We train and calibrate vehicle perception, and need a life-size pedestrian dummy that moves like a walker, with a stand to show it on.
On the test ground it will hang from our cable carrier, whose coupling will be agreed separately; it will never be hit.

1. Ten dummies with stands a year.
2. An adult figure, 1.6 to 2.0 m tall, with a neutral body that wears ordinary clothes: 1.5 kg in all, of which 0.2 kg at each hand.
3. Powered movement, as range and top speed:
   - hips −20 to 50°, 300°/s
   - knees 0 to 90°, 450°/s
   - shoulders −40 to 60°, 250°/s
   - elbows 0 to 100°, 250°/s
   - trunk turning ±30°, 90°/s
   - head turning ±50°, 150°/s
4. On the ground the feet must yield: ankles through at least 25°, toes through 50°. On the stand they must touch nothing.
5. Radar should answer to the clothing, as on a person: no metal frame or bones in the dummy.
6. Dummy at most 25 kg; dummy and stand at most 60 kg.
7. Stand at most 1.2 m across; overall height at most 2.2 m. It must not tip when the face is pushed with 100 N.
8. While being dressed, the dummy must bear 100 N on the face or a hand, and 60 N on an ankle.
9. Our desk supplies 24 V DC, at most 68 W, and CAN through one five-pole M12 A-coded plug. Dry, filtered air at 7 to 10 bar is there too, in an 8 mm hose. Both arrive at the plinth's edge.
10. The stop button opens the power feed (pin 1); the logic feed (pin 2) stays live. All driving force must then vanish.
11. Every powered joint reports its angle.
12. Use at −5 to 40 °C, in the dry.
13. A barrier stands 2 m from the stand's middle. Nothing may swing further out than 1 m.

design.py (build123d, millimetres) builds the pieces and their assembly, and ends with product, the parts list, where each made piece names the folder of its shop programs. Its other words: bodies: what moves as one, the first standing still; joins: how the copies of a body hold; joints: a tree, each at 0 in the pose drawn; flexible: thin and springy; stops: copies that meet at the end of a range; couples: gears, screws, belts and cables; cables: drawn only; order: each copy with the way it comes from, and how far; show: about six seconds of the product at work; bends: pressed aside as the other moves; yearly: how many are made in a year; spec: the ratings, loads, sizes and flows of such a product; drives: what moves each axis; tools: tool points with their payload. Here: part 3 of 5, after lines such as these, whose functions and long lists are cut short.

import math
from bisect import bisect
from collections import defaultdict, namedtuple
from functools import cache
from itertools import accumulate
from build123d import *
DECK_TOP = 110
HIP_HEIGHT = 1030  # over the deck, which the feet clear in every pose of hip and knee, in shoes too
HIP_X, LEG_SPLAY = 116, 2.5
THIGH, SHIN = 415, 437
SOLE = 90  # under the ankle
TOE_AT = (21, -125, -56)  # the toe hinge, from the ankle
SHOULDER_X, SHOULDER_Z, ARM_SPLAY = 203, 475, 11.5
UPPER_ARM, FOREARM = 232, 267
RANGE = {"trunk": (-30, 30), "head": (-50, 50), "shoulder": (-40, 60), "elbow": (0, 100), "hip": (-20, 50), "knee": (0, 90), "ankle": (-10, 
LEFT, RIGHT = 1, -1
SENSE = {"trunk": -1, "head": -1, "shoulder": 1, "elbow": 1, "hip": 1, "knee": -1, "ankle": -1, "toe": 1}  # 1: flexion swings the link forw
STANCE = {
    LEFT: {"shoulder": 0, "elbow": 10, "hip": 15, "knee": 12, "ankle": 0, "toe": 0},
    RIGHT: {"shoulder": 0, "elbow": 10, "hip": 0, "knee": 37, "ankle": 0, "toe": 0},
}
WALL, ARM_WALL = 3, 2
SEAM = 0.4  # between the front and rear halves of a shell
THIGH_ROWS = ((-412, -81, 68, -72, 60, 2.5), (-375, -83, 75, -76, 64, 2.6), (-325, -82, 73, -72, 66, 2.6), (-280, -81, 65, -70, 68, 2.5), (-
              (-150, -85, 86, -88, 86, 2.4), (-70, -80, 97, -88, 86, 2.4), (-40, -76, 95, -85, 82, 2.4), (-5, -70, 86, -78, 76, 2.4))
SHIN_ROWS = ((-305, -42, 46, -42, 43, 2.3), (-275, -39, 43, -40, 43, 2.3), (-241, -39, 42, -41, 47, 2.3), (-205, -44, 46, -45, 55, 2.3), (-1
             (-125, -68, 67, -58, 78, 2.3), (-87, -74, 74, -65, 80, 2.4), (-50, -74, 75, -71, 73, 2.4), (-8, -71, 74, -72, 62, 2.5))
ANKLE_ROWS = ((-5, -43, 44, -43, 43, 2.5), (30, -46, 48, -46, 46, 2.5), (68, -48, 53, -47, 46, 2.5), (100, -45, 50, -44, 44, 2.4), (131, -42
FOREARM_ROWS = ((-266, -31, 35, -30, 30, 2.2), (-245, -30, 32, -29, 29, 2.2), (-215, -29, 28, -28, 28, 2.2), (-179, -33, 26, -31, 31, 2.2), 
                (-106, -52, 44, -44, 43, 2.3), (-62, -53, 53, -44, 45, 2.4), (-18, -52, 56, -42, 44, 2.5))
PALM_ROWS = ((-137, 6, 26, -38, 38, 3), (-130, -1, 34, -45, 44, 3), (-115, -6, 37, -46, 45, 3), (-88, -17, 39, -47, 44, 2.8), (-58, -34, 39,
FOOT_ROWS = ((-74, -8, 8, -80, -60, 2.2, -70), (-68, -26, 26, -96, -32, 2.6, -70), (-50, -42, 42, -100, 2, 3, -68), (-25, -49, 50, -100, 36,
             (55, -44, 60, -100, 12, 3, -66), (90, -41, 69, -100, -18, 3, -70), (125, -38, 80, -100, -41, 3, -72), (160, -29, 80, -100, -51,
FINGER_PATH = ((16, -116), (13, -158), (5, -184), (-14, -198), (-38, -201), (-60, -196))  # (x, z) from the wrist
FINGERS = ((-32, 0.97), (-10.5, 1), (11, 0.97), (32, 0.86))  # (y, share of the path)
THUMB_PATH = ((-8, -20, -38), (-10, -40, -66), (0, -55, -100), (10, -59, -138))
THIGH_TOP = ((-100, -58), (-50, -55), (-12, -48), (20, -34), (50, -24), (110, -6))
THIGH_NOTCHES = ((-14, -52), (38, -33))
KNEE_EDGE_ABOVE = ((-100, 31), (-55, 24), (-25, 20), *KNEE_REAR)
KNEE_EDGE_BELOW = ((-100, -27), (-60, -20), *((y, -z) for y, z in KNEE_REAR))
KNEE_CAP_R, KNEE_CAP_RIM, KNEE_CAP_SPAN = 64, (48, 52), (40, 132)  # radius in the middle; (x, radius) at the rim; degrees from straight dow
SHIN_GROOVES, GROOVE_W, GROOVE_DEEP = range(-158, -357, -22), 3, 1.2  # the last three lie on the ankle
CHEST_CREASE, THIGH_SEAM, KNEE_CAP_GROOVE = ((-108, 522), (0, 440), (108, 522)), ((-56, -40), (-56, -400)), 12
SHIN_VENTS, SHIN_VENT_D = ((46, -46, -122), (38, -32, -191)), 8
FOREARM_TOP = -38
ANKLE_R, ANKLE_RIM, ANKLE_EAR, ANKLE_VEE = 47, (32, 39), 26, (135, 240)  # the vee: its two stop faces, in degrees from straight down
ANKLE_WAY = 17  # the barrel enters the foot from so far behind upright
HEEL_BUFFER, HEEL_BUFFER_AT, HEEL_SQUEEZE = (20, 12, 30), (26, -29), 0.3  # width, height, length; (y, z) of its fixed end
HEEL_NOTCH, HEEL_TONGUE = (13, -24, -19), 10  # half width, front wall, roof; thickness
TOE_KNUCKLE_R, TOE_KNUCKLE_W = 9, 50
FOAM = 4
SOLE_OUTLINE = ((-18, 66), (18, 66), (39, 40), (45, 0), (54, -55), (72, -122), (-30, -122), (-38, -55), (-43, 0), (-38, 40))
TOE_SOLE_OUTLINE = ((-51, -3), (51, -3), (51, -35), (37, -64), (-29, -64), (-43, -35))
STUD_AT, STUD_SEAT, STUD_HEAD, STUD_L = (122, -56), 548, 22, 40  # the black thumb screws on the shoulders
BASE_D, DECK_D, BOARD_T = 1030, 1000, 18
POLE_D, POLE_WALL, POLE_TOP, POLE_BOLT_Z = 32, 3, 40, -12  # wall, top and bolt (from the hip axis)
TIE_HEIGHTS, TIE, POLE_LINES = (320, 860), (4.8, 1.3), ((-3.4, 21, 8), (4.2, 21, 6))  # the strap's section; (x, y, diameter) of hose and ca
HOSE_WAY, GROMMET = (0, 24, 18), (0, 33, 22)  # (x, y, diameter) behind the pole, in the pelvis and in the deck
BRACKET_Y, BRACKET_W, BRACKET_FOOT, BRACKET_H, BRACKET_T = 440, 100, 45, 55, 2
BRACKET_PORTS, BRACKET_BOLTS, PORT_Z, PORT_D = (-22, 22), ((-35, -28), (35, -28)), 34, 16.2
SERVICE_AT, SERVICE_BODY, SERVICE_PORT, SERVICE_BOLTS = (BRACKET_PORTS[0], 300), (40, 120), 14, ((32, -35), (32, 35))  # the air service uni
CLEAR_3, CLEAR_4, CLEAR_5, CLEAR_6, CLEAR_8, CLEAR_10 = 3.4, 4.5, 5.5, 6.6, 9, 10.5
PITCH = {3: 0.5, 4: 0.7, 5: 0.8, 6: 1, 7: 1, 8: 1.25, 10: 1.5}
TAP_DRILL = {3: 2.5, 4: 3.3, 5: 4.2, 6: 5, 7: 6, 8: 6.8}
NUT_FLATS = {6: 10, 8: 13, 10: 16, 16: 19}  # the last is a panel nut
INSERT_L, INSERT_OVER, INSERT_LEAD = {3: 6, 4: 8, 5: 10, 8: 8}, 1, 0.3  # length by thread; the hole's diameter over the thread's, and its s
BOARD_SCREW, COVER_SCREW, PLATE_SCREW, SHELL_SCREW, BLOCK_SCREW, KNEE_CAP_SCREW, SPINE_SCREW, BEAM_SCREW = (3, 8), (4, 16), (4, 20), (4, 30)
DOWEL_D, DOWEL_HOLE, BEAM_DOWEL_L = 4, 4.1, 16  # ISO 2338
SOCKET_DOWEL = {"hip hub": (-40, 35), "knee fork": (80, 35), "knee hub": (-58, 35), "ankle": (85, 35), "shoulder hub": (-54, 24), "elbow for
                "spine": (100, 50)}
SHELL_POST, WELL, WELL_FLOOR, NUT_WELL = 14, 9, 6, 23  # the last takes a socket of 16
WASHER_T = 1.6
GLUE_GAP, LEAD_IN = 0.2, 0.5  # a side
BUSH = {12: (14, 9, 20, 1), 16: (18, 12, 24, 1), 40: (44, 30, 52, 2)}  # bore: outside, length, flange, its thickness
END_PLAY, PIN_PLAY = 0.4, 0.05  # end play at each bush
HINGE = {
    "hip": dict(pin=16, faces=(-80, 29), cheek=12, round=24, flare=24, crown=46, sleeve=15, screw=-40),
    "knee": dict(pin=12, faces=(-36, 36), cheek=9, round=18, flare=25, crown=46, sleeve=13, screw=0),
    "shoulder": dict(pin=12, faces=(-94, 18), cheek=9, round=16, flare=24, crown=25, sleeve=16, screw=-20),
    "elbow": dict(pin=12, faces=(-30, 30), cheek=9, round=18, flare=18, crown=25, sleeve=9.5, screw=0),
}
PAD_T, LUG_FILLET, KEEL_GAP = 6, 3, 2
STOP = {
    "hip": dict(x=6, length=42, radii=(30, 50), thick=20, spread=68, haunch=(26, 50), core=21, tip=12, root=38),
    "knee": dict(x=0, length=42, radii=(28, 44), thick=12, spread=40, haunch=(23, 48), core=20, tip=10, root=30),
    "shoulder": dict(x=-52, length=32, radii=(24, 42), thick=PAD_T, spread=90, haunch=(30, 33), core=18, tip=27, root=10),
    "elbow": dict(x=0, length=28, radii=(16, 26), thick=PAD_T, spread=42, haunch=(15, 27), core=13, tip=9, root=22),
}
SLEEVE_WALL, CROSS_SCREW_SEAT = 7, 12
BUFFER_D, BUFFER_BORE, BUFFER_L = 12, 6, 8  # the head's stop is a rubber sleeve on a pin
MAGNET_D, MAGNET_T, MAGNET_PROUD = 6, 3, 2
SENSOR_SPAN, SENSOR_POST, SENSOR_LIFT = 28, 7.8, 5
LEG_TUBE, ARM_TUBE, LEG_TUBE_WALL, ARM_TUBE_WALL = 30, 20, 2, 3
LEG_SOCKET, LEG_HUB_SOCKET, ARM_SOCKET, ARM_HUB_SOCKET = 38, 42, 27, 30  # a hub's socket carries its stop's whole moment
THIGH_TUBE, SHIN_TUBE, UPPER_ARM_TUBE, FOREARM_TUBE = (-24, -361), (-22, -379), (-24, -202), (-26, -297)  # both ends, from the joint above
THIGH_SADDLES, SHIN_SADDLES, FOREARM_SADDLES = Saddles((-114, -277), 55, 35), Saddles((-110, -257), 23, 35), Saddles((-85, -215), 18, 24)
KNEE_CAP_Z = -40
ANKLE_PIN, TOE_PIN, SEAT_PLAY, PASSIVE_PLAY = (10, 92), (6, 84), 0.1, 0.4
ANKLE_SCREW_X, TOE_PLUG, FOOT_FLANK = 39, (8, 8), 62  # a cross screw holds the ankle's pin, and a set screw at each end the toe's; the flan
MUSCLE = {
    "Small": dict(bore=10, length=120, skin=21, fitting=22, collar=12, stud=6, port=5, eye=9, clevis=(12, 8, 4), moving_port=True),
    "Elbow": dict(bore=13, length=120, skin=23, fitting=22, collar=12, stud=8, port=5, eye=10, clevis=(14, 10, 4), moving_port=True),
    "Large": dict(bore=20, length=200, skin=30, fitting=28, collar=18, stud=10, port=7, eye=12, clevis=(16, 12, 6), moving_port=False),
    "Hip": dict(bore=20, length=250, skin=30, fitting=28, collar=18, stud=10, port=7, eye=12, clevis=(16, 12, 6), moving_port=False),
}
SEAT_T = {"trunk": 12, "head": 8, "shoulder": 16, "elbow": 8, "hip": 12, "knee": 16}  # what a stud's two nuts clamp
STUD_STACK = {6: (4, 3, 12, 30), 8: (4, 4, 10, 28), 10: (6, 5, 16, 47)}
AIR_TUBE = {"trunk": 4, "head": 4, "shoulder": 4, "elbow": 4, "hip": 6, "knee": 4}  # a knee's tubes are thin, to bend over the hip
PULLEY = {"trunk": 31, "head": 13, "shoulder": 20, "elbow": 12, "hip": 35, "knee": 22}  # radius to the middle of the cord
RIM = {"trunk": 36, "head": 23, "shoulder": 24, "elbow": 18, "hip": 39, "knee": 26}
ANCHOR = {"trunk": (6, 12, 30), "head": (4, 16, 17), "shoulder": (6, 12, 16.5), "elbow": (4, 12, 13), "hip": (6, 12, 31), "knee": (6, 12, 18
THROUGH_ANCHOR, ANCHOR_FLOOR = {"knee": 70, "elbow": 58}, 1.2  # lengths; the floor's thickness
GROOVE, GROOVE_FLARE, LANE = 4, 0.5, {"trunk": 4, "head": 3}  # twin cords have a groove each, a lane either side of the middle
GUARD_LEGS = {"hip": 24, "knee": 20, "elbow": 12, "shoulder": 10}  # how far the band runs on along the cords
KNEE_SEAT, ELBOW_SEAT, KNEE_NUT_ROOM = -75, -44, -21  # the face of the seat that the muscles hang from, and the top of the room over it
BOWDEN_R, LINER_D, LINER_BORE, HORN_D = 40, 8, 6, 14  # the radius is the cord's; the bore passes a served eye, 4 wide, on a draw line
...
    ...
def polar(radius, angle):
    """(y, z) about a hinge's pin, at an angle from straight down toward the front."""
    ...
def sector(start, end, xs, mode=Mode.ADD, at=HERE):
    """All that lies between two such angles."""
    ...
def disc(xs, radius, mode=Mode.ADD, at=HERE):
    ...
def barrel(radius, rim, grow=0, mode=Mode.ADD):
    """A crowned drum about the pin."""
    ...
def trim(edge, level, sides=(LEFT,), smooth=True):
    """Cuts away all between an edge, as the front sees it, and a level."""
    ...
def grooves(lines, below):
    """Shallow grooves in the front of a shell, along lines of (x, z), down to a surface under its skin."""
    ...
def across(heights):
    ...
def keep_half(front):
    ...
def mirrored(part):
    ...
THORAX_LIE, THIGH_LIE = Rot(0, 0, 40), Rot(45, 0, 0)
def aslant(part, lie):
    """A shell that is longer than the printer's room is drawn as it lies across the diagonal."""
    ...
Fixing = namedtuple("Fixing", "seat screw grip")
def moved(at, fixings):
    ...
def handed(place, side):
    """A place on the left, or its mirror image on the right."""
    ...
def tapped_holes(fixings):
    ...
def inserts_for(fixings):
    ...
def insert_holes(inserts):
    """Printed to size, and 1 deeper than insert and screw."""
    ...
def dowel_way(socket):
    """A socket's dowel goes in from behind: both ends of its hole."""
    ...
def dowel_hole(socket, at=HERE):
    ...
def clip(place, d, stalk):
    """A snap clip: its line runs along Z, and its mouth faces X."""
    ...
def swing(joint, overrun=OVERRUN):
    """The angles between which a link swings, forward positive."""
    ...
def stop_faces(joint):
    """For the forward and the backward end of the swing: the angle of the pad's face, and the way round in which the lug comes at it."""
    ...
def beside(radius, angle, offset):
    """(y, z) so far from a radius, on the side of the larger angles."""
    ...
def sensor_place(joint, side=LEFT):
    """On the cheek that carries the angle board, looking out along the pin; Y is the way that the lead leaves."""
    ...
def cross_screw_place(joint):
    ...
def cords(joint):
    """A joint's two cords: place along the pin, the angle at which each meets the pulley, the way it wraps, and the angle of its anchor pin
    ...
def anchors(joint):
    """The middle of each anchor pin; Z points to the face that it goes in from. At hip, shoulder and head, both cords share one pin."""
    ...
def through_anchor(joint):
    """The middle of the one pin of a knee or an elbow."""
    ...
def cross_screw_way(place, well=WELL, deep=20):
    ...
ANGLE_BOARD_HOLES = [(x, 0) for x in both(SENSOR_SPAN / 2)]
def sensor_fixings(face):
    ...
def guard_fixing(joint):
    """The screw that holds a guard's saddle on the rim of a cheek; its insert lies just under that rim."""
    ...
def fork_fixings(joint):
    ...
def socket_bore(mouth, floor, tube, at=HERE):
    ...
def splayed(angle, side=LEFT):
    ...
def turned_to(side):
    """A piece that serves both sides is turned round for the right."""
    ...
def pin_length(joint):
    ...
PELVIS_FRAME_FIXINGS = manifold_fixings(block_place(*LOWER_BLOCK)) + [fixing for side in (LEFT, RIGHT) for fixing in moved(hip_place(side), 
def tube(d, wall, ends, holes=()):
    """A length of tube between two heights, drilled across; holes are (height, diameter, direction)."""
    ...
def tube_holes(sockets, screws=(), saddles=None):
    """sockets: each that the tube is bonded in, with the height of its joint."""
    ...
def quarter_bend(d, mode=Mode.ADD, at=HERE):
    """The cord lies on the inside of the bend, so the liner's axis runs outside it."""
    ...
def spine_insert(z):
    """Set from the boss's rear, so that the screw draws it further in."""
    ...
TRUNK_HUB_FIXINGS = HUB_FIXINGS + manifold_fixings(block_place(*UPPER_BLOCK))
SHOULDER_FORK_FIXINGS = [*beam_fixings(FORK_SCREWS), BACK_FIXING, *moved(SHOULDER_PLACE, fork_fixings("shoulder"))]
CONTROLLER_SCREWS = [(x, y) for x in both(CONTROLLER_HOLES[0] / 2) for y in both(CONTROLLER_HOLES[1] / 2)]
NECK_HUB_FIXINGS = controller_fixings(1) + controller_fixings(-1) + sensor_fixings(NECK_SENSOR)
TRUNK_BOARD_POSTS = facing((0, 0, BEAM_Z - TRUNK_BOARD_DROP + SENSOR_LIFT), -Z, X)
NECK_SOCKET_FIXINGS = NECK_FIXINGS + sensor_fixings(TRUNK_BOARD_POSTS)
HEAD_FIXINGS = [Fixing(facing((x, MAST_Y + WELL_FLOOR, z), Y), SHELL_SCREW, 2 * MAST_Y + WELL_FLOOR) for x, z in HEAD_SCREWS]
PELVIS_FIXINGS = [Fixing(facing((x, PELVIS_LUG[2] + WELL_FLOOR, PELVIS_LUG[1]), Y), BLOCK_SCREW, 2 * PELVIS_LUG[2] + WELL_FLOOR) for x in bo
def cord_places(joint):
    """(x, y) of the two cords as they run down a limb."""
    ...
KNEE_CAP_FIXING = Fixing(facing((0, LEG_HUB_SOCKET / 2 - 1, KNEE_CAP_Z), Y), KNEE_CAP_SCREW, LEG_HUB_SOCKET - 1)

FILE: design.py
THIGH_HOLES = tube_holes({"hip hub": 0, "knee fork": -THIGH}, saddles=THIGH_SADDLES)
SHIN_HOLES = tube_holes({"knee hub": 0, "ankle": -SHIN}, [KNEE_CAP_Z], SHIN_SADDLES)
UPPER_ARM_HOLES = tube_holes({"shoulder hub": 0, "elbow fork": -UPPER_ARM})
FOREARM_HOLES = tube_holes({"elbow hub": 0, "hand": -FOREARM}, saddles=FOREARM_SADDLES)


@cache
def make_thigh_tube():
    return tube(LEG_TUBE, LEG_TUBE_WALL, THIGH_TUBE, THIGH_HOLES)


@cache
def make_shin_tube():
    return tube(LEG_TUBE, LEG_TUBE_WALL, SHIN_TUBE, SHIN_HOLES)


@cache
def make_upper_arm_tube():
    return tube(ARM_TUBE, ARM_TUBE_WALL, UPPER_ARM_TUBE, UPPER_ARM_HOLES)


@cache
def make_forearm_tube():
    return tube(ARM_TUBE, ARM_TUBE_WALL, FOREARM_TUBE, FOREARM_HOLES)


def limb_fixings(saddles):
    return [Fixing(facing((x, WELL_FLOOR, z), Y), COVER_SCREW, WELL_FLOOR + SEAM / 2) for z in saddles.heights for x in both(saddles.screw_x)]


def limb_shell(rows, tube_d, saddles, sections, wall=WALL):
    """Both halves in one: each has two saddles on the tube, and screws from behind draw them together."""
    fixings, low, reach = limb_fixings(saddles), saddles.heights[1], saddles.dowel / 2 + 1
    with BuildPart() as shell:
        add(skin(rows, sections=sections))
        with BuildPart(mode=CUT):
            add(skin(rows, wall, sections=sections))
            for z in saddles.heights:
                for x in (0, *both(saddles.screw_x)):
                    rod((x, -FAR / 2, z), (x, FAR / 2, z), SHELL_POST, CUT)
                rod((0, 0, z - SHELL_POST / 2 - 1), (0, 0, z + SHELL_POST / 2 + 1), tube_d + 2 * wall, CUT)
        for z in saddles.heights:
            rod((0, 0, z - SHELL_POST), (0, 0, z + SHELL_POST), tube_d, CUT)
        rod((-reach, 0, low), (reach, 0, low), CLEAR_4, CUT)
        for fixing in fixings:
            rod((0, 0, 0), (0, 0, FAR / 2), WELL, CUT, fixing.seat)
            rod((0, 0, 0), (0, 0, -WELL_FLOOR), CLEAR_4, CUT, fixing.seat)
        insert_holes(inserts_for(fixings))
    return shell.part

@cache
def thigh_half(front):
    with BuildPart() as half:
        add(limb_shell(THIGH_ROWS, LEG_TUBE, THIGH_SADDLES, 22))
        keep_half(front)
        trim(THIGH_TOP, 50)
        prism(outline([*KNEE_EDGE_ABOVE, (100, -50), (-100, -50)]), Plane.YZ, *both(FAR), CUT, Pos(0, 0, -THIGH))
        for x, z in THIGH_NOTCHES if front else ():
            with BuildSketch(Plane.XZ):
                with Locations((x, z + 4)):
                    SlotOverall(28, 13, rotation=90)
            extrude(amount=FAR, mode=CUT)
        if front:
            grooves([THIGH_SEAM], skin(THIGH_ROWS, GROOVE_DEEP, sections=22))
    return half.part


@cache
def shin_half(front):
    with BuildPart() as half:
        add(limb_shell(SHIN_ROWS, LEG_TUBE, SHIN_SADDLES, 20))
        keep_half(front)
        prism(outline([*KNEE_EDGE_BELOW, (100, 50), (-100, 50)]), Plane.YZ, *both(FAR), CUT)
        if front:
            grooves(across(z for z in SHIN_GROOVES if z > SHIN_ROWS[0][0]), skin(SHIN_ROWS, GROOVE_DEEP, sections=20))
            for vent in SHIN_VENTS:
                rod(*(Vector(vent) + (X - Y) * reach for reach in both(8)), SHIN_VENT_D, CUT)
    return half.part


@cache
def forearm_half(front):
    with BuildPart() as half:
        add(limb_shell(FOREARM_ROWS, ARM_TUBE, FOREARM_SADDLES, 18, ARM_WALL))
        keep_half(front)
        block(both(FAR), both(FAR), (0, FAR), mode=CUT, at=Pos(0, 0, FOREARM_TOP) * splayed(ARM_SPLAY, RIGHT))
    return half.part


def make_left_thigh_front():
    return aslant(thigh_half(True), THIGH_LIE)


def make_left_thigh_rear():
    return aslant(thigh_half(False), THIGH_LIE)


def make_right_thigh_front():
    return aslant(mirrored(thigh_half(True)), THIGH_LIE)


def make_right_thigh_rear():
    return aslant(mirrored(thigh_half(False)), THIGH_LIE)


def make_left_shin_front():
    return shin_half(True)


def make_left_shin_rear():
    return shin_half(False)


def make_right_shin_front():
    return mirrored(shin_half(True))


def make_right_shin_rear():
    return mirrored(shin_half(False))


def make_left_forearm_front():
    return forearm_half(True)


def make_left_forearm_rear():
    return forearm_half(False)


def make_right_forearm_front():
    return mirrored(forearm_half(True))


def make_right_forearm_rear():
    return mirrored(forearm_half(False))


@cache
def make_knee_cap():
    z = KNEE_CAP_Z
    with BuildPart() as cap:
        barrel(KNEE_CAP_R, KNEE_CAP_RIM)
        with BuildPart(mode=CUT):
            barrel(KNEE_CAP_R - WALL, (KNEE_CAP_RIM[0] + 1, KNEE_CAP_RIM[1] - WALL - 0.5))
            block(both(8), (-12, -FAR), (z - 7, z + 7), mode=CUT)
            block(both(2), (-HINGE["knee"]["crown"] + 2, -FAR), (z, z + 24), mode=CUT)
        with BuildPart(mode=Mode.INTERSECT):
            sector(*KNEE_CAP_SPAN, both(FAR))
            block(both(8), (-12, -FAR), (z - 7, z + 7))
        with BuildPart(mode=Mode.PRIVATE) as below:
            barrel(KNEE_CAP_R - GROOVE_DEEP, (KNEE_CAP_RIM[0] + 1, KNEE_CAP_RIM[1] - GROOVE_DEEP - 0.5))
        grooves(across([KNEE_CAP_GROOVE]), below.part)
        rod((0, 0, z - 10), (0, 0, z + 10), LEG_HUB_SOCKET, CUT)
        insert_holes(inserts_for([KNEE_CAP_FIXING]))
    return cap.part


HEEL = Rot(-ANKLE_WAY, 0, 0)  # the frame of the heel's buffer, whose -Z is the way that the foot comes off


@cache
def make_left_ankle():
    """Ends the shin in a barrel. The two faces of its vee stop the foot."""
    floor, (half, front, roof), back = SHIN + SHIN_TUBE[1], HEEL_NOTCH, HEEL_BUFFER_AT[0]
    with BuildPart() as ankle:
        add(skin(ANKLE_ROWS, sections=10))
        grooves(across(SHIN + z for z in SHIN_GROOVES if z < SHIN_ROWS[0][0]), skin(ANKLE_ROWS, GROOVE_DEEP, sections=10))
        sector(*ANKLE_VEE, both(FAR), Mode.INTERSECT)
        for side in (LEFT, RIGHT):
            disc((side * (ANKLE_RIM[0] - 1), side * FAR), ANKLE_EAR + 1, CUT)
        barrel(ANKLE_R, ANKLE_RIM)
        with BuildPart(mode=CUT):
            add(skin(ANKLE_ROWS, WALL, sections=10))
            block(both(FAR), both(FAR), (-FAR, ANKLE_EAR + 8), mode=CUT)
            sector(0, ANKLE_VEE[0], both(FAR), CUT, Pos(0, *polar(WALL, ANKLE_VEE[0] + 90)))
            barrel(ANKLE_R, ANKLE_RIM, -WALL)
            disc(both(FAR), ANKLE_PIN[0], CUT)
            rod((0, 0, 0), (0, 0, floor + 50), LEG_SOCKET, CUT)
            block(both(FAR), both(1.5), (0, floor + 45), mode=CUT)
            block(both(half + WALL), (front - WALL, back + 5), (0, -FAR), mode=CUT, at=HEEL)
        block(both(half), (front, back), (roof, -FAR), mode=CUT, at=HEEL)
        socket_bore(floor + 50, floor, LEG_TUBE)
        dowel_hole("ankle")
        rod((0, 0, floor), (0, 0, ANKLE_PIN[0] + 4), LEG_TUBE - 2 * LEG_TUBE_WALL, CUT)
        bore((-ANKLE_RIM[0], 0, 0), (ANKLE_RIM[0], 0, 0), ANKLE_PIN[0] + PASSIVE_PLAY, through=True)
    return ankle.part


def make_right_ankle():
    return mirrored(make_left_ankle())


def foot_skin(wall=0, at=HERE):
    """The whole foot, or the room in it, flat underneath."""
    add(at * Plane.XZ.location * skin(FOOT_ROWS, wall, (True, True), 26))
    block(both(FAR), both(FAR), (-FAR, FOAM + wall - SOLE), mode=CUT, at=at)


def escape_holes(spots, at=HERE):
    """For the powder; the sole covers them."""
    for x, y in spots:
        rod((x, y, -SOLE), (x, y, FOAM + WALL + 1 - SOLE), 14, CUT, at)


ANKLE_SCREW = facing((ANKLE_SCREW_X, CROSS_SCREW_SEAT, 0), Y)
TOE_FIXINGS = [Fixing(Pos(*TOE_AT) * facing((way * (TOE_PIN[1] / 2 + TOE_PLUG[1]), 0, 0), X * way), TOE_PLUG, 0) for way in (-1, 1)]


@cache
def make_left_foot():
    toe, lift = Pos(*TOE_AT), RANGE["toe"][1] / 2
    wide, high, length = HEEL_BUFFER
    tongue, top = HEEL_BUFFER_AT[0] - length + HEEL_SQUEEZE, HEEL_BUFFER_AT[1] + high / 2
    instep, heel = (face + end for face, end in zip(ANKLE_VEE, RANGE["ankle"]))
    with BuildPart() as foot:
        foot_skin()
        with BuildPart(mode=CUT):
            foot_skin(WALL)
            disc(both(FAR), ANKLE_R + 5, CUT)
            sector(instep - 6, heel + 6, both(FAR), CUT)
            block(both(FAR), (-FAR, TOE_AT[1] + 17), both(FAR), mode=CUT)
        with BuildPart(mode=CUT):
            sector(instep, heel, both(FAR))
            disc(both(FAR), ANKLE_EAR, CUT)
        barrel(ANKLE_R + 0.5, ANKLE_RIM, 1, CUT)
        x, r = (size + 0.7 for size in ANKLE_RIM)
        for way in (-1, 1):
            prism(outline([(x, 0), (-x, 0)], [(-x, way * r), (0, way * (ANKLE_R + 0.7)), (x, way * r)]), Plane.XY, 0, FAR, CUT, HEEL)
        side = [(tongue, -ANKLE_R - 3), (tongue, top - 1), (tongue - 1, top), (tongue - HEEL_TONGUE, top), (tongue - HEEL_TONGUE, -ANKLE_R - 3)]
        prism(outline(side), Plane.YZ, *both(wide / 2), at=HEEL)
        with BuildPart(mode=CUT):
            sector(0, 180 + lift, both(FAR), at=toe)
            disc(both(FAR), TOE_KNUCKLE_R, CUT, toe)
        disc(both(TOE_KNUCKLE_W / 2 + 0.5), TOE_KNUCKLE_R + 0.5, CUT, toe)
        disc(both(FAR), (ANKLE_PIN[0] + SEAT_PLAY) / 2, CUT)
        cross_screw_way(ANKLE_SCREW, 8, FOOT_FLANK)
        disc(both(FAR), (TOE_PIN[0] + SEAT_PLAY) / 2, CUT, toe)
        insert_holes(inserts_for(TOE_FIXINGS))
        for fixing in TOE_FIXINGS:  # the way in for insert and hot tip
            rod((0, 0, 0), (0, 0, FOOT_FLANK), TOE_PLUG[0] + 2, CUT, fixing.seat)
        escape_holes(((0, 42), (10, -70)))
    return foot.part


def make_right_foot():
    return mirrored(make_left_foot())


@cache
def make_left_toe():
    """Butts on the foot below its pin when flat, and above it when bent right up."""
    foot = Pos(*TOE_AT).inverse()
    with BuildPart() as toe:
        foot_skin(at=foot)
        with BuildPart(mode=Mode.INTERSECT):
            sector(0, 180 - RANGE["toe"][1] / 2, both(FAR))
            disc(both(FAR), TOE_KNUCKLE_R + 0.5, CUT)
            disc(both(TOE_KNUCKLE_W / 2), TOE_KNUCKLE_R)
            sector(1, 179 - RANGE["toe"][1] / 2, both(TOE_KNUCKLE_W / 2))
        with BuildPart(mode=CUT):
            foot_skin(WALL, foot)
            block(both(FAR), (-13, FAR), both(FAR), mode=CUT)
        bore((-TOE_KNUCKLE_W / 2, 0, 0), (TOE_KNUCKLE_W / 2, 0, 0), TOE_PIN[0] + PASSIVE_PLAY, through=True)
        escape_holes(((TOE_AT[0], TOE_AT[1] - 33),), foot)
    return toe.part


def make_right_toe():
    return mirrored(make_left_toe())


def foam_pad(points):
    with BuildPart() as pad:
        with BuildSketch() as shape:
            add(outline(points))
            fillet(shape.vertices(), 8)
        extrude(amount=FOAM, dir=(0, 0, 1))
    return pad.part


@cache
def make_sole():
    return foam_pad(SOLE_OUTLINE)


@cache
def make_toe_sole():
    return foam_pad(TOE_SOLE_OUTLINE)


def plain_pin(d, length, cross_holes=()):
    with BuildPart() as pin:
        Cylinder(d / 2, length)
        chamfer(pin.edges().filter_by(GeomType.CIRCLE), LEAD_IN)
        for z in cross_holes:
            rod((0, -d, z), (0, d, z), 4, CUT)
    return pin.part


@cache
def make_ankle_pin():
    return plain_pin(*ANKLE_PIN, [ANKLE_SCREW_X])


@cache
def make_toe_pin():
    return plain_pin(*TOE_PIN)


@cache
def through_pin(joint):
    with BuildPart() as pin:
        Cylinder(ANCHOR[joint][0] / 2, THROUGH_ANCHOR[joint])
    return pin.part


def make_knee_anchor_pin():
    return through_pin("knee")


def make_elbow_anchor_pin():
    return through_pin("elbow")


def digit(path, share, root, tip):
    """A finger along a path: oval sections (half width, half thickness) that taper to a round tip."""
    line, sections = Edge.make_spline([Vector(*p) for p in path]), []
    for t, size in ((0, 1), (0.15, 1), (0.3, 1), (0.45, 1), (0.6, 1), (0.72, 1), (0.82, 1), (0.9, 1), (0.95, 0.9), (0.985, 0.6), (1, 0.25)):
        along = line.tangent_at(t * share)
        plane = Plane(line.position_at(t * share), x_dir=Vector(0, 1, 0).cross(along).normalized(), z_dir=along)
        wide, thick = (size * (a + (b - a) * t) for a, b in zip(root, tip))
        sections.append(Face(Wire([Edge.make_ellipse(thick, wide, plane)])))
    loft(sections)


@cache
def make_left_hand():
    floor = FOREARM + FOREARM_TUBE[1]
    with BuildPart() as hand:
        add(skin(PALM_ROWS, sections=16))
        for y, share in FINGERS:
            digit([(x, y, z) for x, z in FINGER_PATH], share, (10, 15), (8.5, 10))
        digit(THUMB_PATH, 1, (14, 18), (9, 10))
        with BuildPart(mode=CUT):
            add(skin(PALM_ROWS, ARM_WALL, (True, True), 16))
            rod((0, 0, 0), (0, 0, floor - 3), ARM_SOCKET, CUT)
            for turn in (0, 90):  # webs from the socket to the wall
                block(both(FAR), both(ARM_WALL / 2), (0, floor - 2), mode=CUT, at=Rot(0, 0, turn))
        socket_bore(0, floor, ARM_TUBE)
        dowel_hole("hand")
        rod((0, 0, floor), (0, 0, floor - 4), 14, CUT)
    return hand.part


def make_right_hand():
    return mirrored(make_left_hand())


@cache
def rubber_pad(length, height, thick=PAD_T):
    with BuildPart() as pad:
        block(both(length / 2), both(height / 2), (0, thick))
    return pad.part


def pad_size(joint):
    s = STOP[joint]
    return s["length"], s["radii"][1] - s["radii"][0], s["thick"]


def hinge_pad(joint):
    return rubber_pad(*pad_size(joint))


def make_hip_stop_pad():
    return hinge_pad("hip")


def make_knee_stop_pad():
    return hinge_pad("knee")


def make_shoulder_stop_pad():
    return hinge_pad("shoulder")


def make_elbow_stop_pad():
    return hinge_pad("elbow")


def make_trunk_stop_pad():
    return rubber_pad(*TRUNK_PAD)


def make_heel_buffer():
    return rubber_pad(*HEEL_BUFFER)


def make_stop_buffer():
    return tube(BUFFER_D, (BUFFER_D - BUFFER_BORE) / 2, (0, BUFFER_L))


# ======== Valve blocks and boards

CARTRIDGE_ROWS = (FILL_Y, VENT_Y, SENSOR_Y)
CARTRIDGES = [(x, y) for y in CARTRIDGE_ROWS for x in STATIONS]
FLANGE_SEAT = MANIFOLD[2] - CARTRIDGE_FLANGE[1]
RETAINER_FIXINGS = [Fixing(Pos(x, y, MANIFOLD[2] + RETAINER_T), PLATE_SCREW, RETAINER_T) for x, y in RETAINER_SCREWS]
DRIVER_FIXINGS = [Fixing(Pos(x, y, DRIVER_Z + PCB_T), BOARD_SCREW, PCB_T) for x, y in DRIVER_SCREWS]
OUTLET_DRILL_DEEP = PORT_DEEP + 2 * PITCH[OUTLET]


@cache
def make_manifold():
    """Each station is a channel from an outlet, past its sensor and vent valve, to the fill valve over the supply gallery."""
    (length, width, top), (reach, flat, round_side, corner) = MANIFOLD, FLANGE_GROOVE
    with BuildPart() as manifold:
        block(both(length / 2), both(width / 2), (0, top))
        rod((-length / 2, FILL_Y, GALLERY_Z), (length / 2, FILL_Y, GALLERY_Z), GALLERY_D, CUT)
        for end in (-1, 1):
            rod((end * length / 2, FILL_Y, GALLERY_Z), (end * (length / 2 - G18_DEEP), FILL_Y, GALLERY_Z), G18, CUT)
        for y in CARTRIDGE_ROWS:
            block(both(reach), (y + flat, y + round_side), (FLANGE_SEAT, top), corner, CUT)
        for x, y in CARTRIDGES:
            bore((x, y, FLANGE_SEAT), (x, y, CARTRIDGE_FLOOR), CARTRIDGE_D)  # H7 for the O-rings
        with Locations(*((x, 0, 0) for x in STATIONS)):
            rod((0, width / 2, CHANNEL_Z), (0, FILL_Y, CHANNEL_Z), CHANNEL_D, CUT)
            rod((0, width / 2, CHANNEL_Z), (0, width / 2 - OUTLET_DRILL_DEEP, CHANNEL_Z), TAP_DRILL[OUTLET], CUT)
            rod((0, width / 2, CHANNEL_Z), (0, width / 2 - PORT_DEEP, CHANNEL_Z), OUTLET, CUT)
            rod((0, VENT_Y, top), (0, VENT_Y, 0), VALVE_PORT, CUT)
            rod((0, FILL_Y, top), (0, FILL_Y, GALLERY_Z), VALVE_PORT, CUT)
            for y in (FILL_Y, VENT_Y):
                rod((0, y, top), (0, y, CARTRIDGE_FLOOR - RESTRICTOR_HEAD[1]), RESTRICTOR_HEAD[0] + 0.5, CUT)
        tapped_holes(RETAINER_FIXINGS)
        with Locations(*((x, y, top) for x, y in MANIFOLD_SCREWS)):
            Hole(CLEAR_4 / 2)
    return manifold.part


def comb_clip(x, edge=1, behind=False):
    """Beyond the top (1) or bottom (0) edge of the driver board: in line with a socket, or with a line that passes behind the board."""
    z = COMB_BACK if behind else DRIVER_Z + PCB_T + SOCKET_HIGH
    if edge and x in COMB_CROSSING:
        return Pos(x, DRIVER_Y[edge], z - COMB_ARC) * Rot(-COMB_LEAN, 0, 0) * facing((0, 0, COMB_ARC), Y, Z)
    return facing((x, DRIVER_Y[edge] + (2 * edge - 1) * COMB_OUT, z), Y, Z)


@cache
def make_valve_retainer():
    """Holds the cartridges down by their flanges, with 69 N on each of its screws. It carries the driver board, and a comb of clips along two of the board's edges."""
    z, top = MANIFOLD[2], MANIFOLD[2] + RETAINER_T
    passing = list(zip(COMB_BY, (LINK_D, LEAD_D)))
    combs = ([(DRIVER_SUPPLY_IN, POWER_D)], [(DRIVER_SUPPLY_OUT, POWER_D), (DRIVER_LINK, LINK_D), *((x, LEAD_D) for x in DRIVER_ANGLES)])
    with BuildPart() as retainer:
        block(both(DRIVER_X - 2), both(MANIFOLD[1] / 2), (z, top), 4)
        for edge, lines in enumerate(combs):
            y = comb_clip(0, edge).position.Y
            xs = [x for x, _ in lines + passing]
            ends = min(xs) - POWER_D, max(xs) + POWER_D
            block(ends, (y - CLIP_L / 2, y + CLIP_L / 2), (top - 6, top))
            for x in (ends[0], ends[1] - 6):
                block((x, x + 6), (0, y), (top - 6, top))
            for behind, some in ((False, lines), (True, passing)):
                for x, d in some:
                    place = comb_clip(x, edge, behind)
                    clip(place, d, (place.position - Vector(x, y, top - 1)).length)
        with Locations(*DRIVER_SCREWS):
            rod((0, 0, z + 1), (0, 0, DRIVER_Z), SENSOR_POST)
        insert_holes(inserts_for(DRIVER_FIXINGS))
        for spots, d in ((CARTRIDGES, COIL_D + 0.8), (RETAINER_SCREWS, CLEAR_4)):
            with Locations(*spots):
                rod((0, 0, z), (0, 0, top), d, CUT)
    return retainer.part


def legs(count):
    return [LEG_PITCH * (k - (count - 1) / 2) for k in range(count)]


def bare_board(xs, ys, screws, leg_holes=()):
    with BuildPart() as board:
        block(xs, ys, (0, PCB_T), PCB_CORNER)
        for spots, d in ((screws, PCB_HOLE), (leg_holes, LEG_HOLE)):
            if spots:
                with Locations(*spots):
                    Hole(d / 2)
    return board.part


@cache
def make_driver_board():
    return bare_board(both(DRIVER_X), DRIVER_Y, DRIVER_SCREWS, [(x + leg, y) for x, y in CARTRIDGES for leg in legs(3 if y == SENSOR_Y else 2)])


@cache
def make_angle_board():
    return bare_board(both(ANGLE_BOARD_X), ANGLE_BOARD_Y, ANGLE_BOARD_HOLES)


@cache
def make_controller_board():
    return bare_board(both(CONTROLLER[0] / 2), both(CONTROLLER[1] / 2), CONTROLLER_SCREWS)


# ======== Bought parts


def muscle_length(size):
    """From the stud's shoulder to the tip of the clevis, unpressurised."""
    m = MUSCLE[size]
    return 2 * m["collar"] + m["length"] + m["eye"]


def muscle_port(size):
    """The port, in the side of a fitting."""
    m = MUSCLE[size]
    z = -m["collar"] / 2 - (m["collar"] + m["length"] if m["moving_port"] else 0)
    return Plane((m["fitting"] / 2, 0, z), x_dir=(0, 0, 1), z_dir=(1, 0, 0)).location


@cache
def make_muscle(size):
    """The stud, the fixed fitting and most of the membrane."""
    m = MUSCLE[size]
    stud_l = STUD_STACK[m["stud"]][3]
    r, top, end = m["skin"] / 2, -m["collar"], -m["collar"] - 0.74 * m["length"]
    with BuildPart() as muscle:
        spun(outline([(0, stud_l), (m["stud"] / 2 - 0.6, stud_l), (m["stud"] / 2, stud_l - 0.6), (m["stud"] / 2, 0), (m["fitting"] / 2 - 1, 0), (m["fitting"] / 2, -1), (m["fitting"] / 2, top),
                      (m["bore"] / 2 + 3, top), (r, top - 10), (r, end), (r - 0.6, end), (r - 0.6, top - 0.35 * m["length"]), (0, top - 0.35 * m["length"])]))
        if not m["moving_port"]:
            rod((0, 0, 0), (0, 0, -PORT_DEEP), m["port"], CUT, muscle_port(size))
    return muscle.part


@cache
def make_muscle_end(size):
    """The moving fitting. Its clevis has a pin along X for the cord's eye."""
    m = MUSCLE[size]
    (d, wide, pin), pin_z = m["clevis"], m["clevis"][1] / 2 - muscle_length(size)
    r, neck, foot = m["skin"] / 2 - 0.7, -m["collar"] - m["length"], m["eye"] - muscle_length(size)
    with BuildPart() as end:
        spun(outline([(0, neck + 0.33 * m["length"]), (r, neck + 0.33 * m["length"]), (r, neck + 4), (m["bore"] / 2 + 3, neck), (m["fitting"] / 2, neck), (m["fitting"] / 2, foot + 1), (m["fitting"] / 2 - 1, foot), (0, foot)]))
        with BuildPart():
            block(both(d), both(wide / 2), (foot, pin_z))
            rod((-d, 0, pin_z), (d, 0, pin_z), wide)
            rod((0, 0, foot), (0, 0, foot - m["eye"]), d, Mode.INTERSECT)
            block(both(GROOVE / 2), both(d), (foot, foot - m["eye"]), mode=CUT)
            rod((-GROOVE, 0, pin_z), (GROOVE, 0, pin_z), pin)
        if m["moving_port"]:
            rod((0, 0, 0), (0, 0, -PORT_DEEP), m["port"], CUT, muscle_port(size))
    return end.part


# Push-in fittings by (thread, tube)
ELBOW_FITTING = {(5, 4): dict(length=4, hex=8, body=10.5, height=12, reach=18.5, bore=2.5), (7, 4): dict(length=5.5, hex=10, body=10.5, height=12, reach=18.5, bore=3),
                 (7, 6): dict(length=5.5, hex=10, body=12.5, height=13, reach=21, bore=4), (G18, 8): dict(length=6, hex=13, body=15, height=15, reach=23.5, bore=5.5)}
SUPPLY_FITTING, OUTLET_L, OUTLET_THREAD, PLUG_L = (G18, HOSE_D), 16, 5.5, 8


def elbow_mouth(size):
    return facing((ELBOW_FITTING[size]["reach"], 0, ELBOW_FITTING[size]["height"]), X)


def hexagon(flats, zs, mode=Mode.ADD):
    with BuildSketch(mode=Mode.PRIVATE) as shape:
        RegularPolygon(flats / 2, 6, major_radius=False)
    prism(shape.sketch, Plane.XY, *zs, mode)


@cache
def make_elbow_fitting(thread, tube_d):
    f = ELBOW_FITTING[thread, tube_d]
    with BuildPart() as fitting:
        rod((0, 0, -f["length"]), (0, 0, 0), thread)
        hexagon(f["hex"], (0, 4))
        rod((0, 0, 4), (0, 0, f["height"]), f["hex"] - 0.5)
        rod((-f["body"] / 2, 0, f["height"]), (f["reach"], 0, f["height"]), f["body"])
        rod((0, 0, f["height"]), (f["reach"], 0, f["height"]), tube_d + 0.2, CUT)
        rod((0, 0, -f["length"]), (0, 0, f["height"]), f["bore"], CUT)
    return fitting.part


@cache
def make_outlet_fitting(tube_d):
    way, mouth, r = ELBOW_FITTING[OUTLET, tube_d]["bore"] / 2, tube_d / 2 + 0.1, 4.9
    with BuildPart() as fitting:
        spun(outline([(way, -OUTLET_THREAD), (OUTLET / 2, -OUTLET_THREAD), (OUTLET / 2, 0), (r, 0), (r, OUTLET_L - 2), (mouth + 0.8, OUTLET_L - 2), (mouth + 0.8, OUTLET_L - 1), (r - 0.2, OUTLET_L - 1),
                      (r - 0.2, OUTLET_L), (mouth, OUTLET_L), (mouth, 3), (way, 3)]))
    return fitting.part


def make_gallery_plug():
    with BuildPart() as plug:
        rod((0, 0, -PLUG_L), (0, 0, 0), G18)
        hexagon(5, (-4, 0), CUT)
    return plug.part


@cache
def make_cartridge(leg_count):
    """A valve (two legs) or a pressure sensor (three). Air passes round the waist of its nose, and O-rings seal above and below."""
    nose, waist, top, (flange, thick, flat) = (CARTRIDGE_D - PIN_PLAY) / 2, CHANNEL_D / 2, FLANGE_SEAT, CARTRIDGE_FLANGE
    with BuildPart() as cartridge:
        rod((0, 0, top), (0, 0, top + thick), flange)
        block(both(flange), (-flat, -flange), (top, top + thick), mode=CUT)
        spun(outline([(0, CARTRIDGE_FLOOR), (nose - 0.7, CARTRIDGE_FLOOR), (nose, CARTRIDGE_FLOOR + 0.7), (nose, CHANNEL_Z - waist), (2, CHANNEL_Z - waist), (2, CHANNEL_Z + waist), (nose, CHANNEL_Z + waist),
                      (nose, top + thick), (COIL_D / 2 - 0.05, top + thick), (COIL_D / 2 - 0.05, COIL_TOP), (0, COIL_TOP)]))
        for x in legs(leg_count):
            rod((x, 0, COIL_TOP), (x, 0, DRIVER_Z + PCB_T + 1), LEG_D)
    return cartridge.part


@cache
def make_restrictor(orifice):
    (head, thick), shank, top = RESTRICTOR_HEAD, RESTRICTOR_D / 2, CARTRIDGE_FLOOR
    foot, r = top - RESTRICTOR_L, orifice / 2
    with BuildPart() as restrictor:
        spun(outline([(r, top), (head / 2, top), (head / 2, top - thick), (shank, top - thick), (shank, foot + 0.5), (shank - 0.2, foot), (1, foot), (1, top - 2), (r, top - 1.5)]))
    return restrictor.part


@cache
def make_leg_socket(leg_count):
    """A strip of spring receptacles that are soldered in the driver board, so that it plugs on to the cartridges."""
    thick, tail = 0.8, DRIVER_Z + PCB_T + 1.8
    with BuildPart() as socket:
        block(both(leg_count * LEG_PITCH / 2), both(LEG_PITCH / 2), (DRIVER_Z - thick, DRIVER_Z))
        for x in legs(leg_count):
            rod((x, 0, DRIVER_Z), (x, 0, tail), LEG_HOLE - 0.05)
            rod((x, 0, DRIVER_Z - thick), (x, 0, tail - 0.3), LEG_D, CUT)
    return socket.part


@cache
def make_bush(shaft):
    outside, length, flange, thick = BUSH[shaft]
    with BuildPart() as bush:
        spun(outline([(shaft / 2, thick - length), (outside / 2 - 0.4, thick - length), (outside / 2, thick - length + 0.8), (outside / 2, 0), (flange / 2, 0), (flange / 2, thick), (shaft / 2 + 0.3, thick), (shaft / 2, thick - 0.3)]))
    return bush.part


def make_sleeve_bush():
    outside, length = BUSH[NECK_PIN][:2]
    with BuildPart() as bush:
        spun(outline([(NECK_PIN / 2, -length), (outside / 2 - 0.4, -length), (outside / 2, 0.8 - length), (outside / 2, 0), (NECK_PIN / 2 + 0.3, 0), (NECK_PIN / 2, -0.3)]))
    return bush.part


@cache
def make_bowden_liner():
    with BuildPart() as liner:
        quarter_bend(LINER_D)
        quarter_bend(LINER_BORE, CUT)
    return liner.part


@cache
def make_cap_screw(d, length):
    head = {3: 5.5, 4: 7, 5: 8.5, 8: 13}[d]
    with BuildPart() as screw:
        spun(outline([(0, -length), (0.38 * d, -length), (d / 2, 0.12 * d - length), (d / 2, 0), (head / 2, 0), (head / 2, 0.9 * d), (head / 2 - 0.1 * d, d), (0, d)]))
        hexagon({3: 2.5, 4: 3, 5: 4, 8: 6}[d], (0.45 * d, d), CUT)
    return screw.part


@cache
def make_stand_screw(length):
    with BuildPart() as screw:
        spun(outline([(0, -length), (3.2, -length), (4, 0.8 - length), (4, -4.96), (8.96, 0), (0, 0)]))
        hexagon(5, (-3.5, 0), CUT)
    return screw.part


@cache
def make_insert(size, length):
    """Knurled, and melted in with a hot tip"""
    return tube(size + INSERT_OVER, INSERT_OVER / 2, (-length, 0))


@cache
def make_set_screw(length):
    with BuildPart() as screw:
        rod((0, 0, -length), (0, 0, 0), 8)
        chamfer(screw.edges().sort_by(Axis.Z)[0], 0.6)
        hexagon(4, (-0.39 * length, 0), CUT)
    return screw.part


@cache
def make_lock_nut():
    with BuildPart() as nut:
        hexagon(13, (0, 6.8))
        spun(outline([(0, 6.8), (6.1, 6.8), (6.1, 8.3), (5.2, 9.2), (0, 9.2)]))
        rod((0, 0, 0), (0, 0, 9.2), 8, CUT)
    return nut.part


@cache
def make_nut(d, high):
    with BuildPart() as nut:
        hexagon(NUT_FLATS[d], (0, high))
        rod((0, 0, 0), (0, 0, high), d, CUT)
    return nut.part


@cache
def make_thumb_screw():
    with BuildPart() as screw:
        rod((0, 0, -STUD_L), (0, 0, 0), 6)
        rod((0, 0, 0), (0, 0, STUD_HEAD), STUD_HEAD)
        fillet(screw.edges().sort_by(Axis.Z)[-1], 3)
        with PolarLocations(STUD_HEAD / 2 + 0.8, 12):
            rod((0, 0, 0), (0, 0, STUD_HEAD), 3, CUT)
    return screw.part

@cache
def make_magnet():
    with BuildPart() as magnet:
        rod((0, 0, 0), (0, 0, MAGNET_T), MAGNET_D)
    return magnet.part


@cache
def make_dowel(d, length):
    with BuildPart() as pin:
        rod((0, 0, 0), (0, 0, length), d)
        chamfer(pin.edges().filter_by(GeomType.CIRCLE), d / 10)
    return pin.part


@cache
def make_washer():
    return tube(16, 3.8, (0, WASHER_T))


def make_grommet():
    r = GROMMET[2] / 2
    with BuildPart() as grommet:
        spun(outline([(r - 2.5, -BOARD_T), (r - 1, -BOARD_T), (r, 1 - BOARD_T), (r, 0), (r + 2.5, 0), (r + 2, 2), (r - 1.5, 2), (r - 2.5, 1)]))
    return grommet.part


@cache
def make_cable_tie():
    """As it lies round the pole, the hose and the cable, with its head behind them."""
    (wide, thick), behind = TIE, max(y + d / 2 for _, y, d in POLE_LINES)
    with BuildPart() as tie:
        for grow, mode in ((thick, Mode.ADD), (0, CUT)):
            with BuildSketch(mode=Mode.PRIVATE) as loop:
                Circle(POLE_D / 2 + grow)
                Polygon((-13.9 - grow, 8), (13.9 + grow, 8), (6 + grow, behind + grow), (-6 - grow, behind + grow), align=None)
            prism(loop.sketch, Plane.XY, *both(wide / 2), mode)
        block(both(4), (behind + 0.5, behind + 6), both(4), 1)
    return tie.part


def make_supply_inlet():
    """A panel plug (IEC 61076-2-101 M12) with an M16 thread."""
    with BuildPart() as port:
        rod((0, 0, -16), (0, 0, 12), 16)
        hexagon(19, (0, 4))
        rod((0, 0, 3), (0, 0, 12), 12, CUT)
        rod((0, 0, -16), (0, 0, -4), 8.2, CUT)
    return port.part


def make_air_inlet_valve():
    """A ball valve on an M16 panel thread, drawn open; X is up. To shut it, the lever is turned up against a lug, and a padlock goes through both."""
    with BuildPart() as valve:
        rod((0, 0, -16), (0, 0, 4), 16)
        hexagon(19, (0, 4))
        block(both(12), both(12), (4, 40), 2)
        rod((0, 0, 40), (0, 0, 54), 15)
        block((0, 28), (-15, -11), (15, 29))  # the lug
        rod((0, -11, 22), (0, -17, 22), 10)
        block(both(6), (-19, -16), (16, 50))  # the lever
        for x, z in ((22, 22), (0, 44)):
            rod((x, -20, z), (x, -10, z), 7, CUT)
        rod((0, 0, 40), (0, 0, 54), HOSE_D + 0.2, CUT)
        rod((0, 0, -16), (0, 0, -4), HOSE_D + 0.2, CUT)
    return valve.part


SERVICE_COIL = facing((-SERVICE_BODY[0] / 2 - 18, -SERVICE_BODY[1] / 2 + 38, PORT_Z), Y)  # where the leads leave its coil


def make_service_unit():
    """Regulator, relief valve and dump valve in one block, on a foot; the air runs toward -Y."""
    (wide, length), x = SERVICE_BODY, SERVICE_BOLTS[0][0]
    with BuildPart() as unit:
        block((-wide / 2, x + 12), both(length / 2 - 12), (0, BRACKET_T), 4)
        block(both(wide / 2), both(length / 2 - 20), (0, PORT_Z), 4)
        block(both(wide / 2), both(length / 2), (PORT_Z - wide / 2, PORT_Z + wide / 2), 4)
        rod((0, length / 2 - 22, PORT_Z), (-wide / 2 - 50, length / 2 - 22, PORT_Z), 32)
        rod((0, 0, PORT_Z), (-wide / 2 - 26, 0, PORT_Z), 14)
        block((-wide / 2 - 30, 0), (8 - length / 2, SERVICE_COIL.position.Y), (PORT_Z - 11, PORT_Z + 11), 3)
        for way in (-1, 1):
            mouth = way * (length / 2 + SERVICE_PORT)
            rod((0, 0, PORT_Z), (0, mouth, PORT_Z), 15)
            rod((0, way * length / 2, PORT_Z), (0, mouth, PORT_Z), HOSE_D + 0.2, CUT)
        for x, y in SERVICE_BOLTS:
            rod((x, y, 0), (x, y, BRACKET_T), CLEAR_8, CUT)
    return unit.part


# ======== Putting it together: each copy's place, its body, its joins and its step in the order

PLACES, BODIES = defaultdict(list), defaultdict(list, pelvis=[])
JOINS, ORDER, JOINTS, COUPLES, STOPS, DRIVES, TENDONS, BENDS = [], [], [], [], [], [], [], []
AIR_PORTS, SENSOR_PORTS, LINKS = {}, {}, {}
TORSO = Pos(0, 0, DECK_TOP + HIP_HEIGHT)
SIDE = {LEFT: "left", RIGHT: "right"}
FITTING_NAMES = {(5, 4): "Muscle fitting", (7, 4): "Torso muscle fitting", (7, 6): "Leg muscle fitting", SUPPLY_FITTING: "Supply fitting"}
OUTLET_NAMES = {4: "Outlet fitting", 6: "Leg outlet fitting"}
RESTRICTOR_NAMES = {RESTRICTOR[kind]: f"{name} restrictor" for kind, name in (("head", "Head"), ("elbow", "Elbow and trunk"), ("shoulder", "Shoulder"), ("knee", "Knee"), ("hip", "Hip"))}
OUTLETS = {"pelvis": ("hip", "hip", "knee", "knee", "trunk"), "trunk": ("head", "shoulder", "shoulder", "elbow", "elbow")}  # from the middle of each valve block outward
# The inserts of each sintered piece, in its own coordinates
INSERTS = {"Muscle rack": [spine_insert(RACK_SCREW_Z)], "Spine cap": [spine_insert(SPINE_CAP_SCREW_Z)],
           **{piece: inserts_for(fixings) for piece, fixings in (
               ("Pelvis frame", PELVIS_FRAME_FIXINGS), ("Trunk hub", TRUNK_HUB_FIXINGS), ("Neck hub", NECK_HUB_FIXINGS), ("Neck socket", NECK_SOCKET_FIXINGS), ("Face", HEAD_FIXINGS),
               ("Pelvis front", PELVIS_FIXINGS), ("Knee fork", fork_fixings("knee")), ("Elbow fork", fork_fixings("elbow")), ("Knee cap", [KNEE_CAP_FIXING]), ("Valve retainer", DRIVER_FIXINGS))},
           **{f"{word.capitalize()} {piece}": inserts_for(fixing._replace(seat=handed(fixing.seat, side)) for fixing in fixings) for side, word in SIDE.items() for piece, fixings in (
               ("shoulder fork", SHOULDER_FORK_FIXINGS), ("foot", TOE_FIXINGS), ("thigh front", moved(THIGH_LIE, limb_fixings(THIGH_SADDLES))), ("shin front", limb_fixings(SHIN_SADDLES)),
               ("forearm front", limb_fixings(FOREARM_SADDLES)))}}
# rated and peak torque in N m, and speed in degrees a second. At 6 bar a muscle gives more than the rated torque at the end of its stroke, and more than the peak at mid-range.
# Through their restrictors the muscles drive a hip at 320 degrees a second, a knee at 480, a shoulder at 320 and an elbow at 380; with 1.5 bar in both, trunk and head reach 100 and 290
RATING = {"trunk": (5, 20, 90), "head": (1, 3, 150), "shoulder": (5, 14, 250), "elbow": (2.5, 6, 250), "hip": (15, 28, 300), "knee": (6, 16, 450)}


def numbers(vector, digits=3):
    return [round(v, digits) for v in vector]


def copy(piece, body, place):
    PLACES[piece].append(place)
    BODIES[body].append(f"{piece}-{len(PLACES[piece])}")
    return BODIES[body][-1]


def put(steps, names, way, travel):
    steps.append({"put": names, "from": numbers(way, 5), "travel": travel} if steps else {"put": names})


def fit(steps, piece, body, *places, way=Z, travel=20, **joins):
    """Copies of a piece, which come in side by side from a direction of their own; joins are given as glue="Post-1"."""
    names = [copy(piece, body, place) for place in places]
    put(steps, set_inserts(piece, names[0], body, places[0]) if piece in INSERTS else names, heading(places[0], way), travel)
    JOINS.extend([name, other, kind] for name in names for kind, other in joins.items())
    return names[0]


def set_inserts(piece, name, body, place):
    """A piece gets its inserts on the bench, face by face, before it is fitted."""
    steps, faces = [{"put": [name]}], defaultdict(list)
    for mouth, size, _ in INSERTS[piece]:
        faces[size, *numbers(heading(mouth, Z))].append(place * mouth)
    for (size, *_), mouths in faces.items():
        fit(steps, f"Insert M{size}", body, *mouths, travel=INSERT_L[size] + 14, press=name)
    return group(f"{name} with inserts", steps)


def group(name, steps):
    ORDER.append({"group": name, "steps": steps})
    return ["@" + name]


def screw_up(steps, body, frame, fixings):
    """Like screws that go in the same way."""
    size, length = fixings[0].screw
    fit(steps, f"Screw M{size}x{length}", body, *(frame * fixing.seat for fixing in fixings), travel=length + 2)


def clock(steps, socket, body, frame, bonded):
    """The dowel goes in while the socket's glue is wet."""
    (z, length), (mouth, _) = SOCKET_DOWEL[socket], dowel_way(socket)
    fit(steps, f"Dowel {DOWEL_D}x{length}", body, frame * facing((0, -length / 2, z), Y), travel=mouth[1] + length / 2 + 2, glue=bonded)


def anchor_cords(steps, kind, body, frame, hub):
    """Each pin goes in through the eye of its cord."""
    d, length, _ = ANCHOR[kind]
    if kind in THROUGH_ANCHOR:
        fit(steps, f"{kind.capitalize()} anchor pin", body, frame * through_anchor(kind), travel=THROUGH_ANCHOR[kind] + 2, glue=hub)
        return
    for anchor in anchors(kind):
        fit(steps, f"Anchor pin {d}x{length}", body, frame * anchor * Pos(0, 0, -length / 2), travel=length + 2, glue=hub)


def hinge(name, kind, parent, child, fixed, angle=0, **more):
    """Lists a joint, and gives the frame of the link that it moves."""
    JOINTS.append({"name": name, "type": "hinge", "on": parent, "moves": child, "at": numbers(point(fixed)), "axis": numbers(heading(fixed, X * -SENSE[kind]), 6),
                   "range": [end - angle for end in RANGE[kind]], **more})
    return fixed * Rot(-SENSE[kind] * angle, 0, 0)


def muscle(steps, name, kind, cord, angle, parent, seat, socket, joint_frames, child, guides=()):
    """One muscle on its seat (whose Z is the stud and X the port), with its nuts, air fitting and cord."""
    size = {"head": "Small", "elbow": "Elbow", "hip": "Hip"}.get(kind, "Large")
    m, r, (x, meets, way, anchor), (fixed, moving) = MUSCLE[size], PULLEY[kind], cord, joint_frames
    ratio = -way * SENSE[kind] * math.radians(r)
    pulled = ratio * angle - math.radians(r) * min(-way * a for a in swing(kind))
    roles = ("left muscle", "right muscle") if kind in ("trunk", "head") else ("flexor", "extensor")
    role, fitting = f"{name} {roles[ratio < 0]}", (m["port"], AIR_TUBE[kind])
    take_up, thin, tall, stud_l = STUD_STACK[m["stud"]]
    place, unit = seat * Pos(0, 0, -thin - take_up), []
    end = place * Pos(0, 0, pulled)
    if kind in ("shoulder", "hip", "knee"):  # the clevis's pin lies along the hinge's
        end = facing(point(end), heading(end, Z), heading(fixed, X))
    parts = [copy(f"{size} muscle", parent, place), copy(f"{size} muscle end", role, end)]
    put(unit, parts, Z, 0)
    port_body, port = (role, end * muscle_port(size)) if m["moving_port"] else (parent, place * muscle_port(size))
    port = facing(point(port), heading(port, Z), socket)
    fit(unit, FITTING_NAMES[fitting], port_body, port, travel=8)
    fit(unit, f"Nut M{m['stud']}", parent, seat * Pos(0, 0, -thin), travel=stud_l - take_up + 2)
    put(steps, group(role, unit), heading(seat, -Z), stud_l - take_up - thin + 1)
    fit(steps, f"Tension nut M{m['stud']}", parent, seat * Pos(0, 0, SEAT_T[kind]), travel=stud_l - take_up - thin - SEAT_T[kind] + 1)
    AIR_PORTS[name, way * SENSE[kind] < 0] = port_body, port * elbow_mouth(fitting)
    JOINTS.append({"name": role, "type": "slide", "on": parent, "moves": role, "at": numbers(point(end)), "axis": numbers(heading(seat, Z), 6)})
    COUPLES.append({"follows": role, "drive": name, "ratio": round(ratio, 4), "cable": True})
    if ratio > 0:
        DRIVES.append({"joint": name, "by": parts, **dict(zip(("rated", "peak", "speed"), RATING[kind]))})
    (_, wide, pin), (anchor_d, _, anchor_r) = m["clevis"], ANCHOR[kind]
    on_drum = lambda body, frame, a, radius=0: (body, point(frame, (x, *polar(max(r + 0.3, radius), a))), heading(frame, (0, *polar(1, a + 90 * way))))
    first, last = meets + way * (max(-way * a for a in swing(kind, 0)) + 2), anchor - way * math.degrees(anchor_d / 2 / anchor_r)
    turns = max(1, round(abs(last - first) / 35))
    TENDONS.append([(role, point(end, (0, 0, (wide - pin) / 2 - muscle_length(size))), heading(end, -Z)), *guides, on_drum(parent, fixed, meets),
                    *(on_drum(child, moving, first + (last - first) * k / turns) for k in range(turns)), on_drum(child, moving, last, anchor_r)])


def sided_cords(kind, side):
    return [(x * (side if kind in ("hip", "shoulder") else 1), *rest) for x, *rest in cords(kind)]


def bushes_and_pads(steps, kind, body, fork, fixed, side):
    h = HINGE[kind]
    for x, inward in zip(h["faces"], (X, -X)):
        fit(steps, f"Bush {h['pin']}", body, fixed * turned_to(side) * facing((x, 0, 0), inward), travel=14, press=fork)
    s = STOP[kind]
    for face, way in stop_faces(kind):
        seat = facing((side * s["x"], *beside(sum(s["radii"]) / 2, face, way * s["thick"])), (0, *polar(1, face - way * 90)), X)
        fit(steps, f"{kind.capitalize()} stop pad", body, fixed * seat, travel=s["thick"], glue=fork)


def angle_board(steps, name, body, face):
    """The board lies with its Hall chip toward the magnet. Its socket is on its back, in the open."""
    board = face * Pos(0, 0, SENSOR_LIFT + PCB_T) * Rot(0, 180, 0)
    fit(steps, "Angle board", body, board, way=Z if name == "trunk" else -Z, travel=10)
    screw_up(steps, body, HERE, sensor_fixings(TORSO * TRUNK_BOARD_POSTS if name == "trunk" else face))
    SENSOR_PORTS[name] = body, board * facing((0, ANGLE_BOARD_Y[1], -SOCKET_HIGH), Y)


def pin_up(steps, name, kind, parent, child, fixed, moving, hub, side):
    face = sensor_place(kind, side)
    place = moving * facing(point(face, (0, 0, MAGNET_PROUD)), heading(face, Z), Z)
    pin = fit(steps, f"{kind.capitalize()} pin", child, place, way=-Z if kind == "shoulder" else Z, travel=pin_length(kind) + 5)
    fit(steps, "Cross screw", child, hub * cross_screw_place(kind), travel=44 if kind == "knee" else 32)  # with a thread lock that suits plastics
    fit(steps, "Magnet", child, place * Pos(0, 0, -MAGNET_T), travel=6, glue=pin)
    angle_board(steps, name, parent, fixed * face)


def guard_cords(steps, kind, body, fixed):
    for end in SIDE:
        fit(steps, f"{kind.capitalize()} guard", body, fixed * turned_to(end), way=-Z, travel=RIM[kind] + GUARD_LEGS[kind] + 2)
        screw_up(steps, body, fixed * turned_to(end), [guard_fixing(kind)])


def half_shells(steps, front, rear, body, frame, travel, lie=HERE):
    for piece, way in ((front, -Y), (rear, Y)):
        fit(steps, piece, body, frame * lie.inverse(), way=heading(lie, way), travel=travel)


def shell_dowel(steps, body, frame, saddles, bone):
    fit(steps, f"Dowel {DOWEL_D}x{saddles.dowel}", body, frame * facing((-saddles.dowel / 2, 0, saddles.heights[1]), X), travel=saddles.dowel + 2, glue=bone)


def close_limb(steps, piece, body, frame, saddles, lie=HERE):
    half_shells(steps, f"{piece} front", f"{piece} rear", body, frame, 70, lie)
    screw_up(steps, body, frame, limb_fixings(saddles))


def limb_muscles(steps, name, kind, side, body, link, frames, child):
    """The two muscles that lie along a thigh or an upper arm, and bend the joint below."""
    for cord, (x, y) in zip(cords(kind), cord_places(kind)):
        outer, sideways, lengthways = x * side > 0, X * math.copysign(1, x), Y * math.copysign(1, y)
        if kind == "knee":  # the way of the port, and of its tube: both tubes come down the inside of the thigh
            port, socket = (lengthways, -sideways) if outer else (sideways, Z)
        else:  # the extensor's tube comes in aslant, from a bow that gives its port room to travel
            port, socket = (sideways, Z if y < 0 else Y + Z) if outer or y < 0 else (lengthways, Z - sideways)
        seat = link * facing((x, y, KNEE_SEAT if kind == "knee" else ELBOW_SEAT), Z, port)
        muscle(steps, name, kind, cord, STANCE[side][kind], body, seat, heading(link, socket), frames, child)


def hip_frames(side):
    fixed = TORSO * Pos(side * HIP_X, 0, 0)
    return fixed, fixed * Rot(-STANCE[side]["hip"], 0, 0)
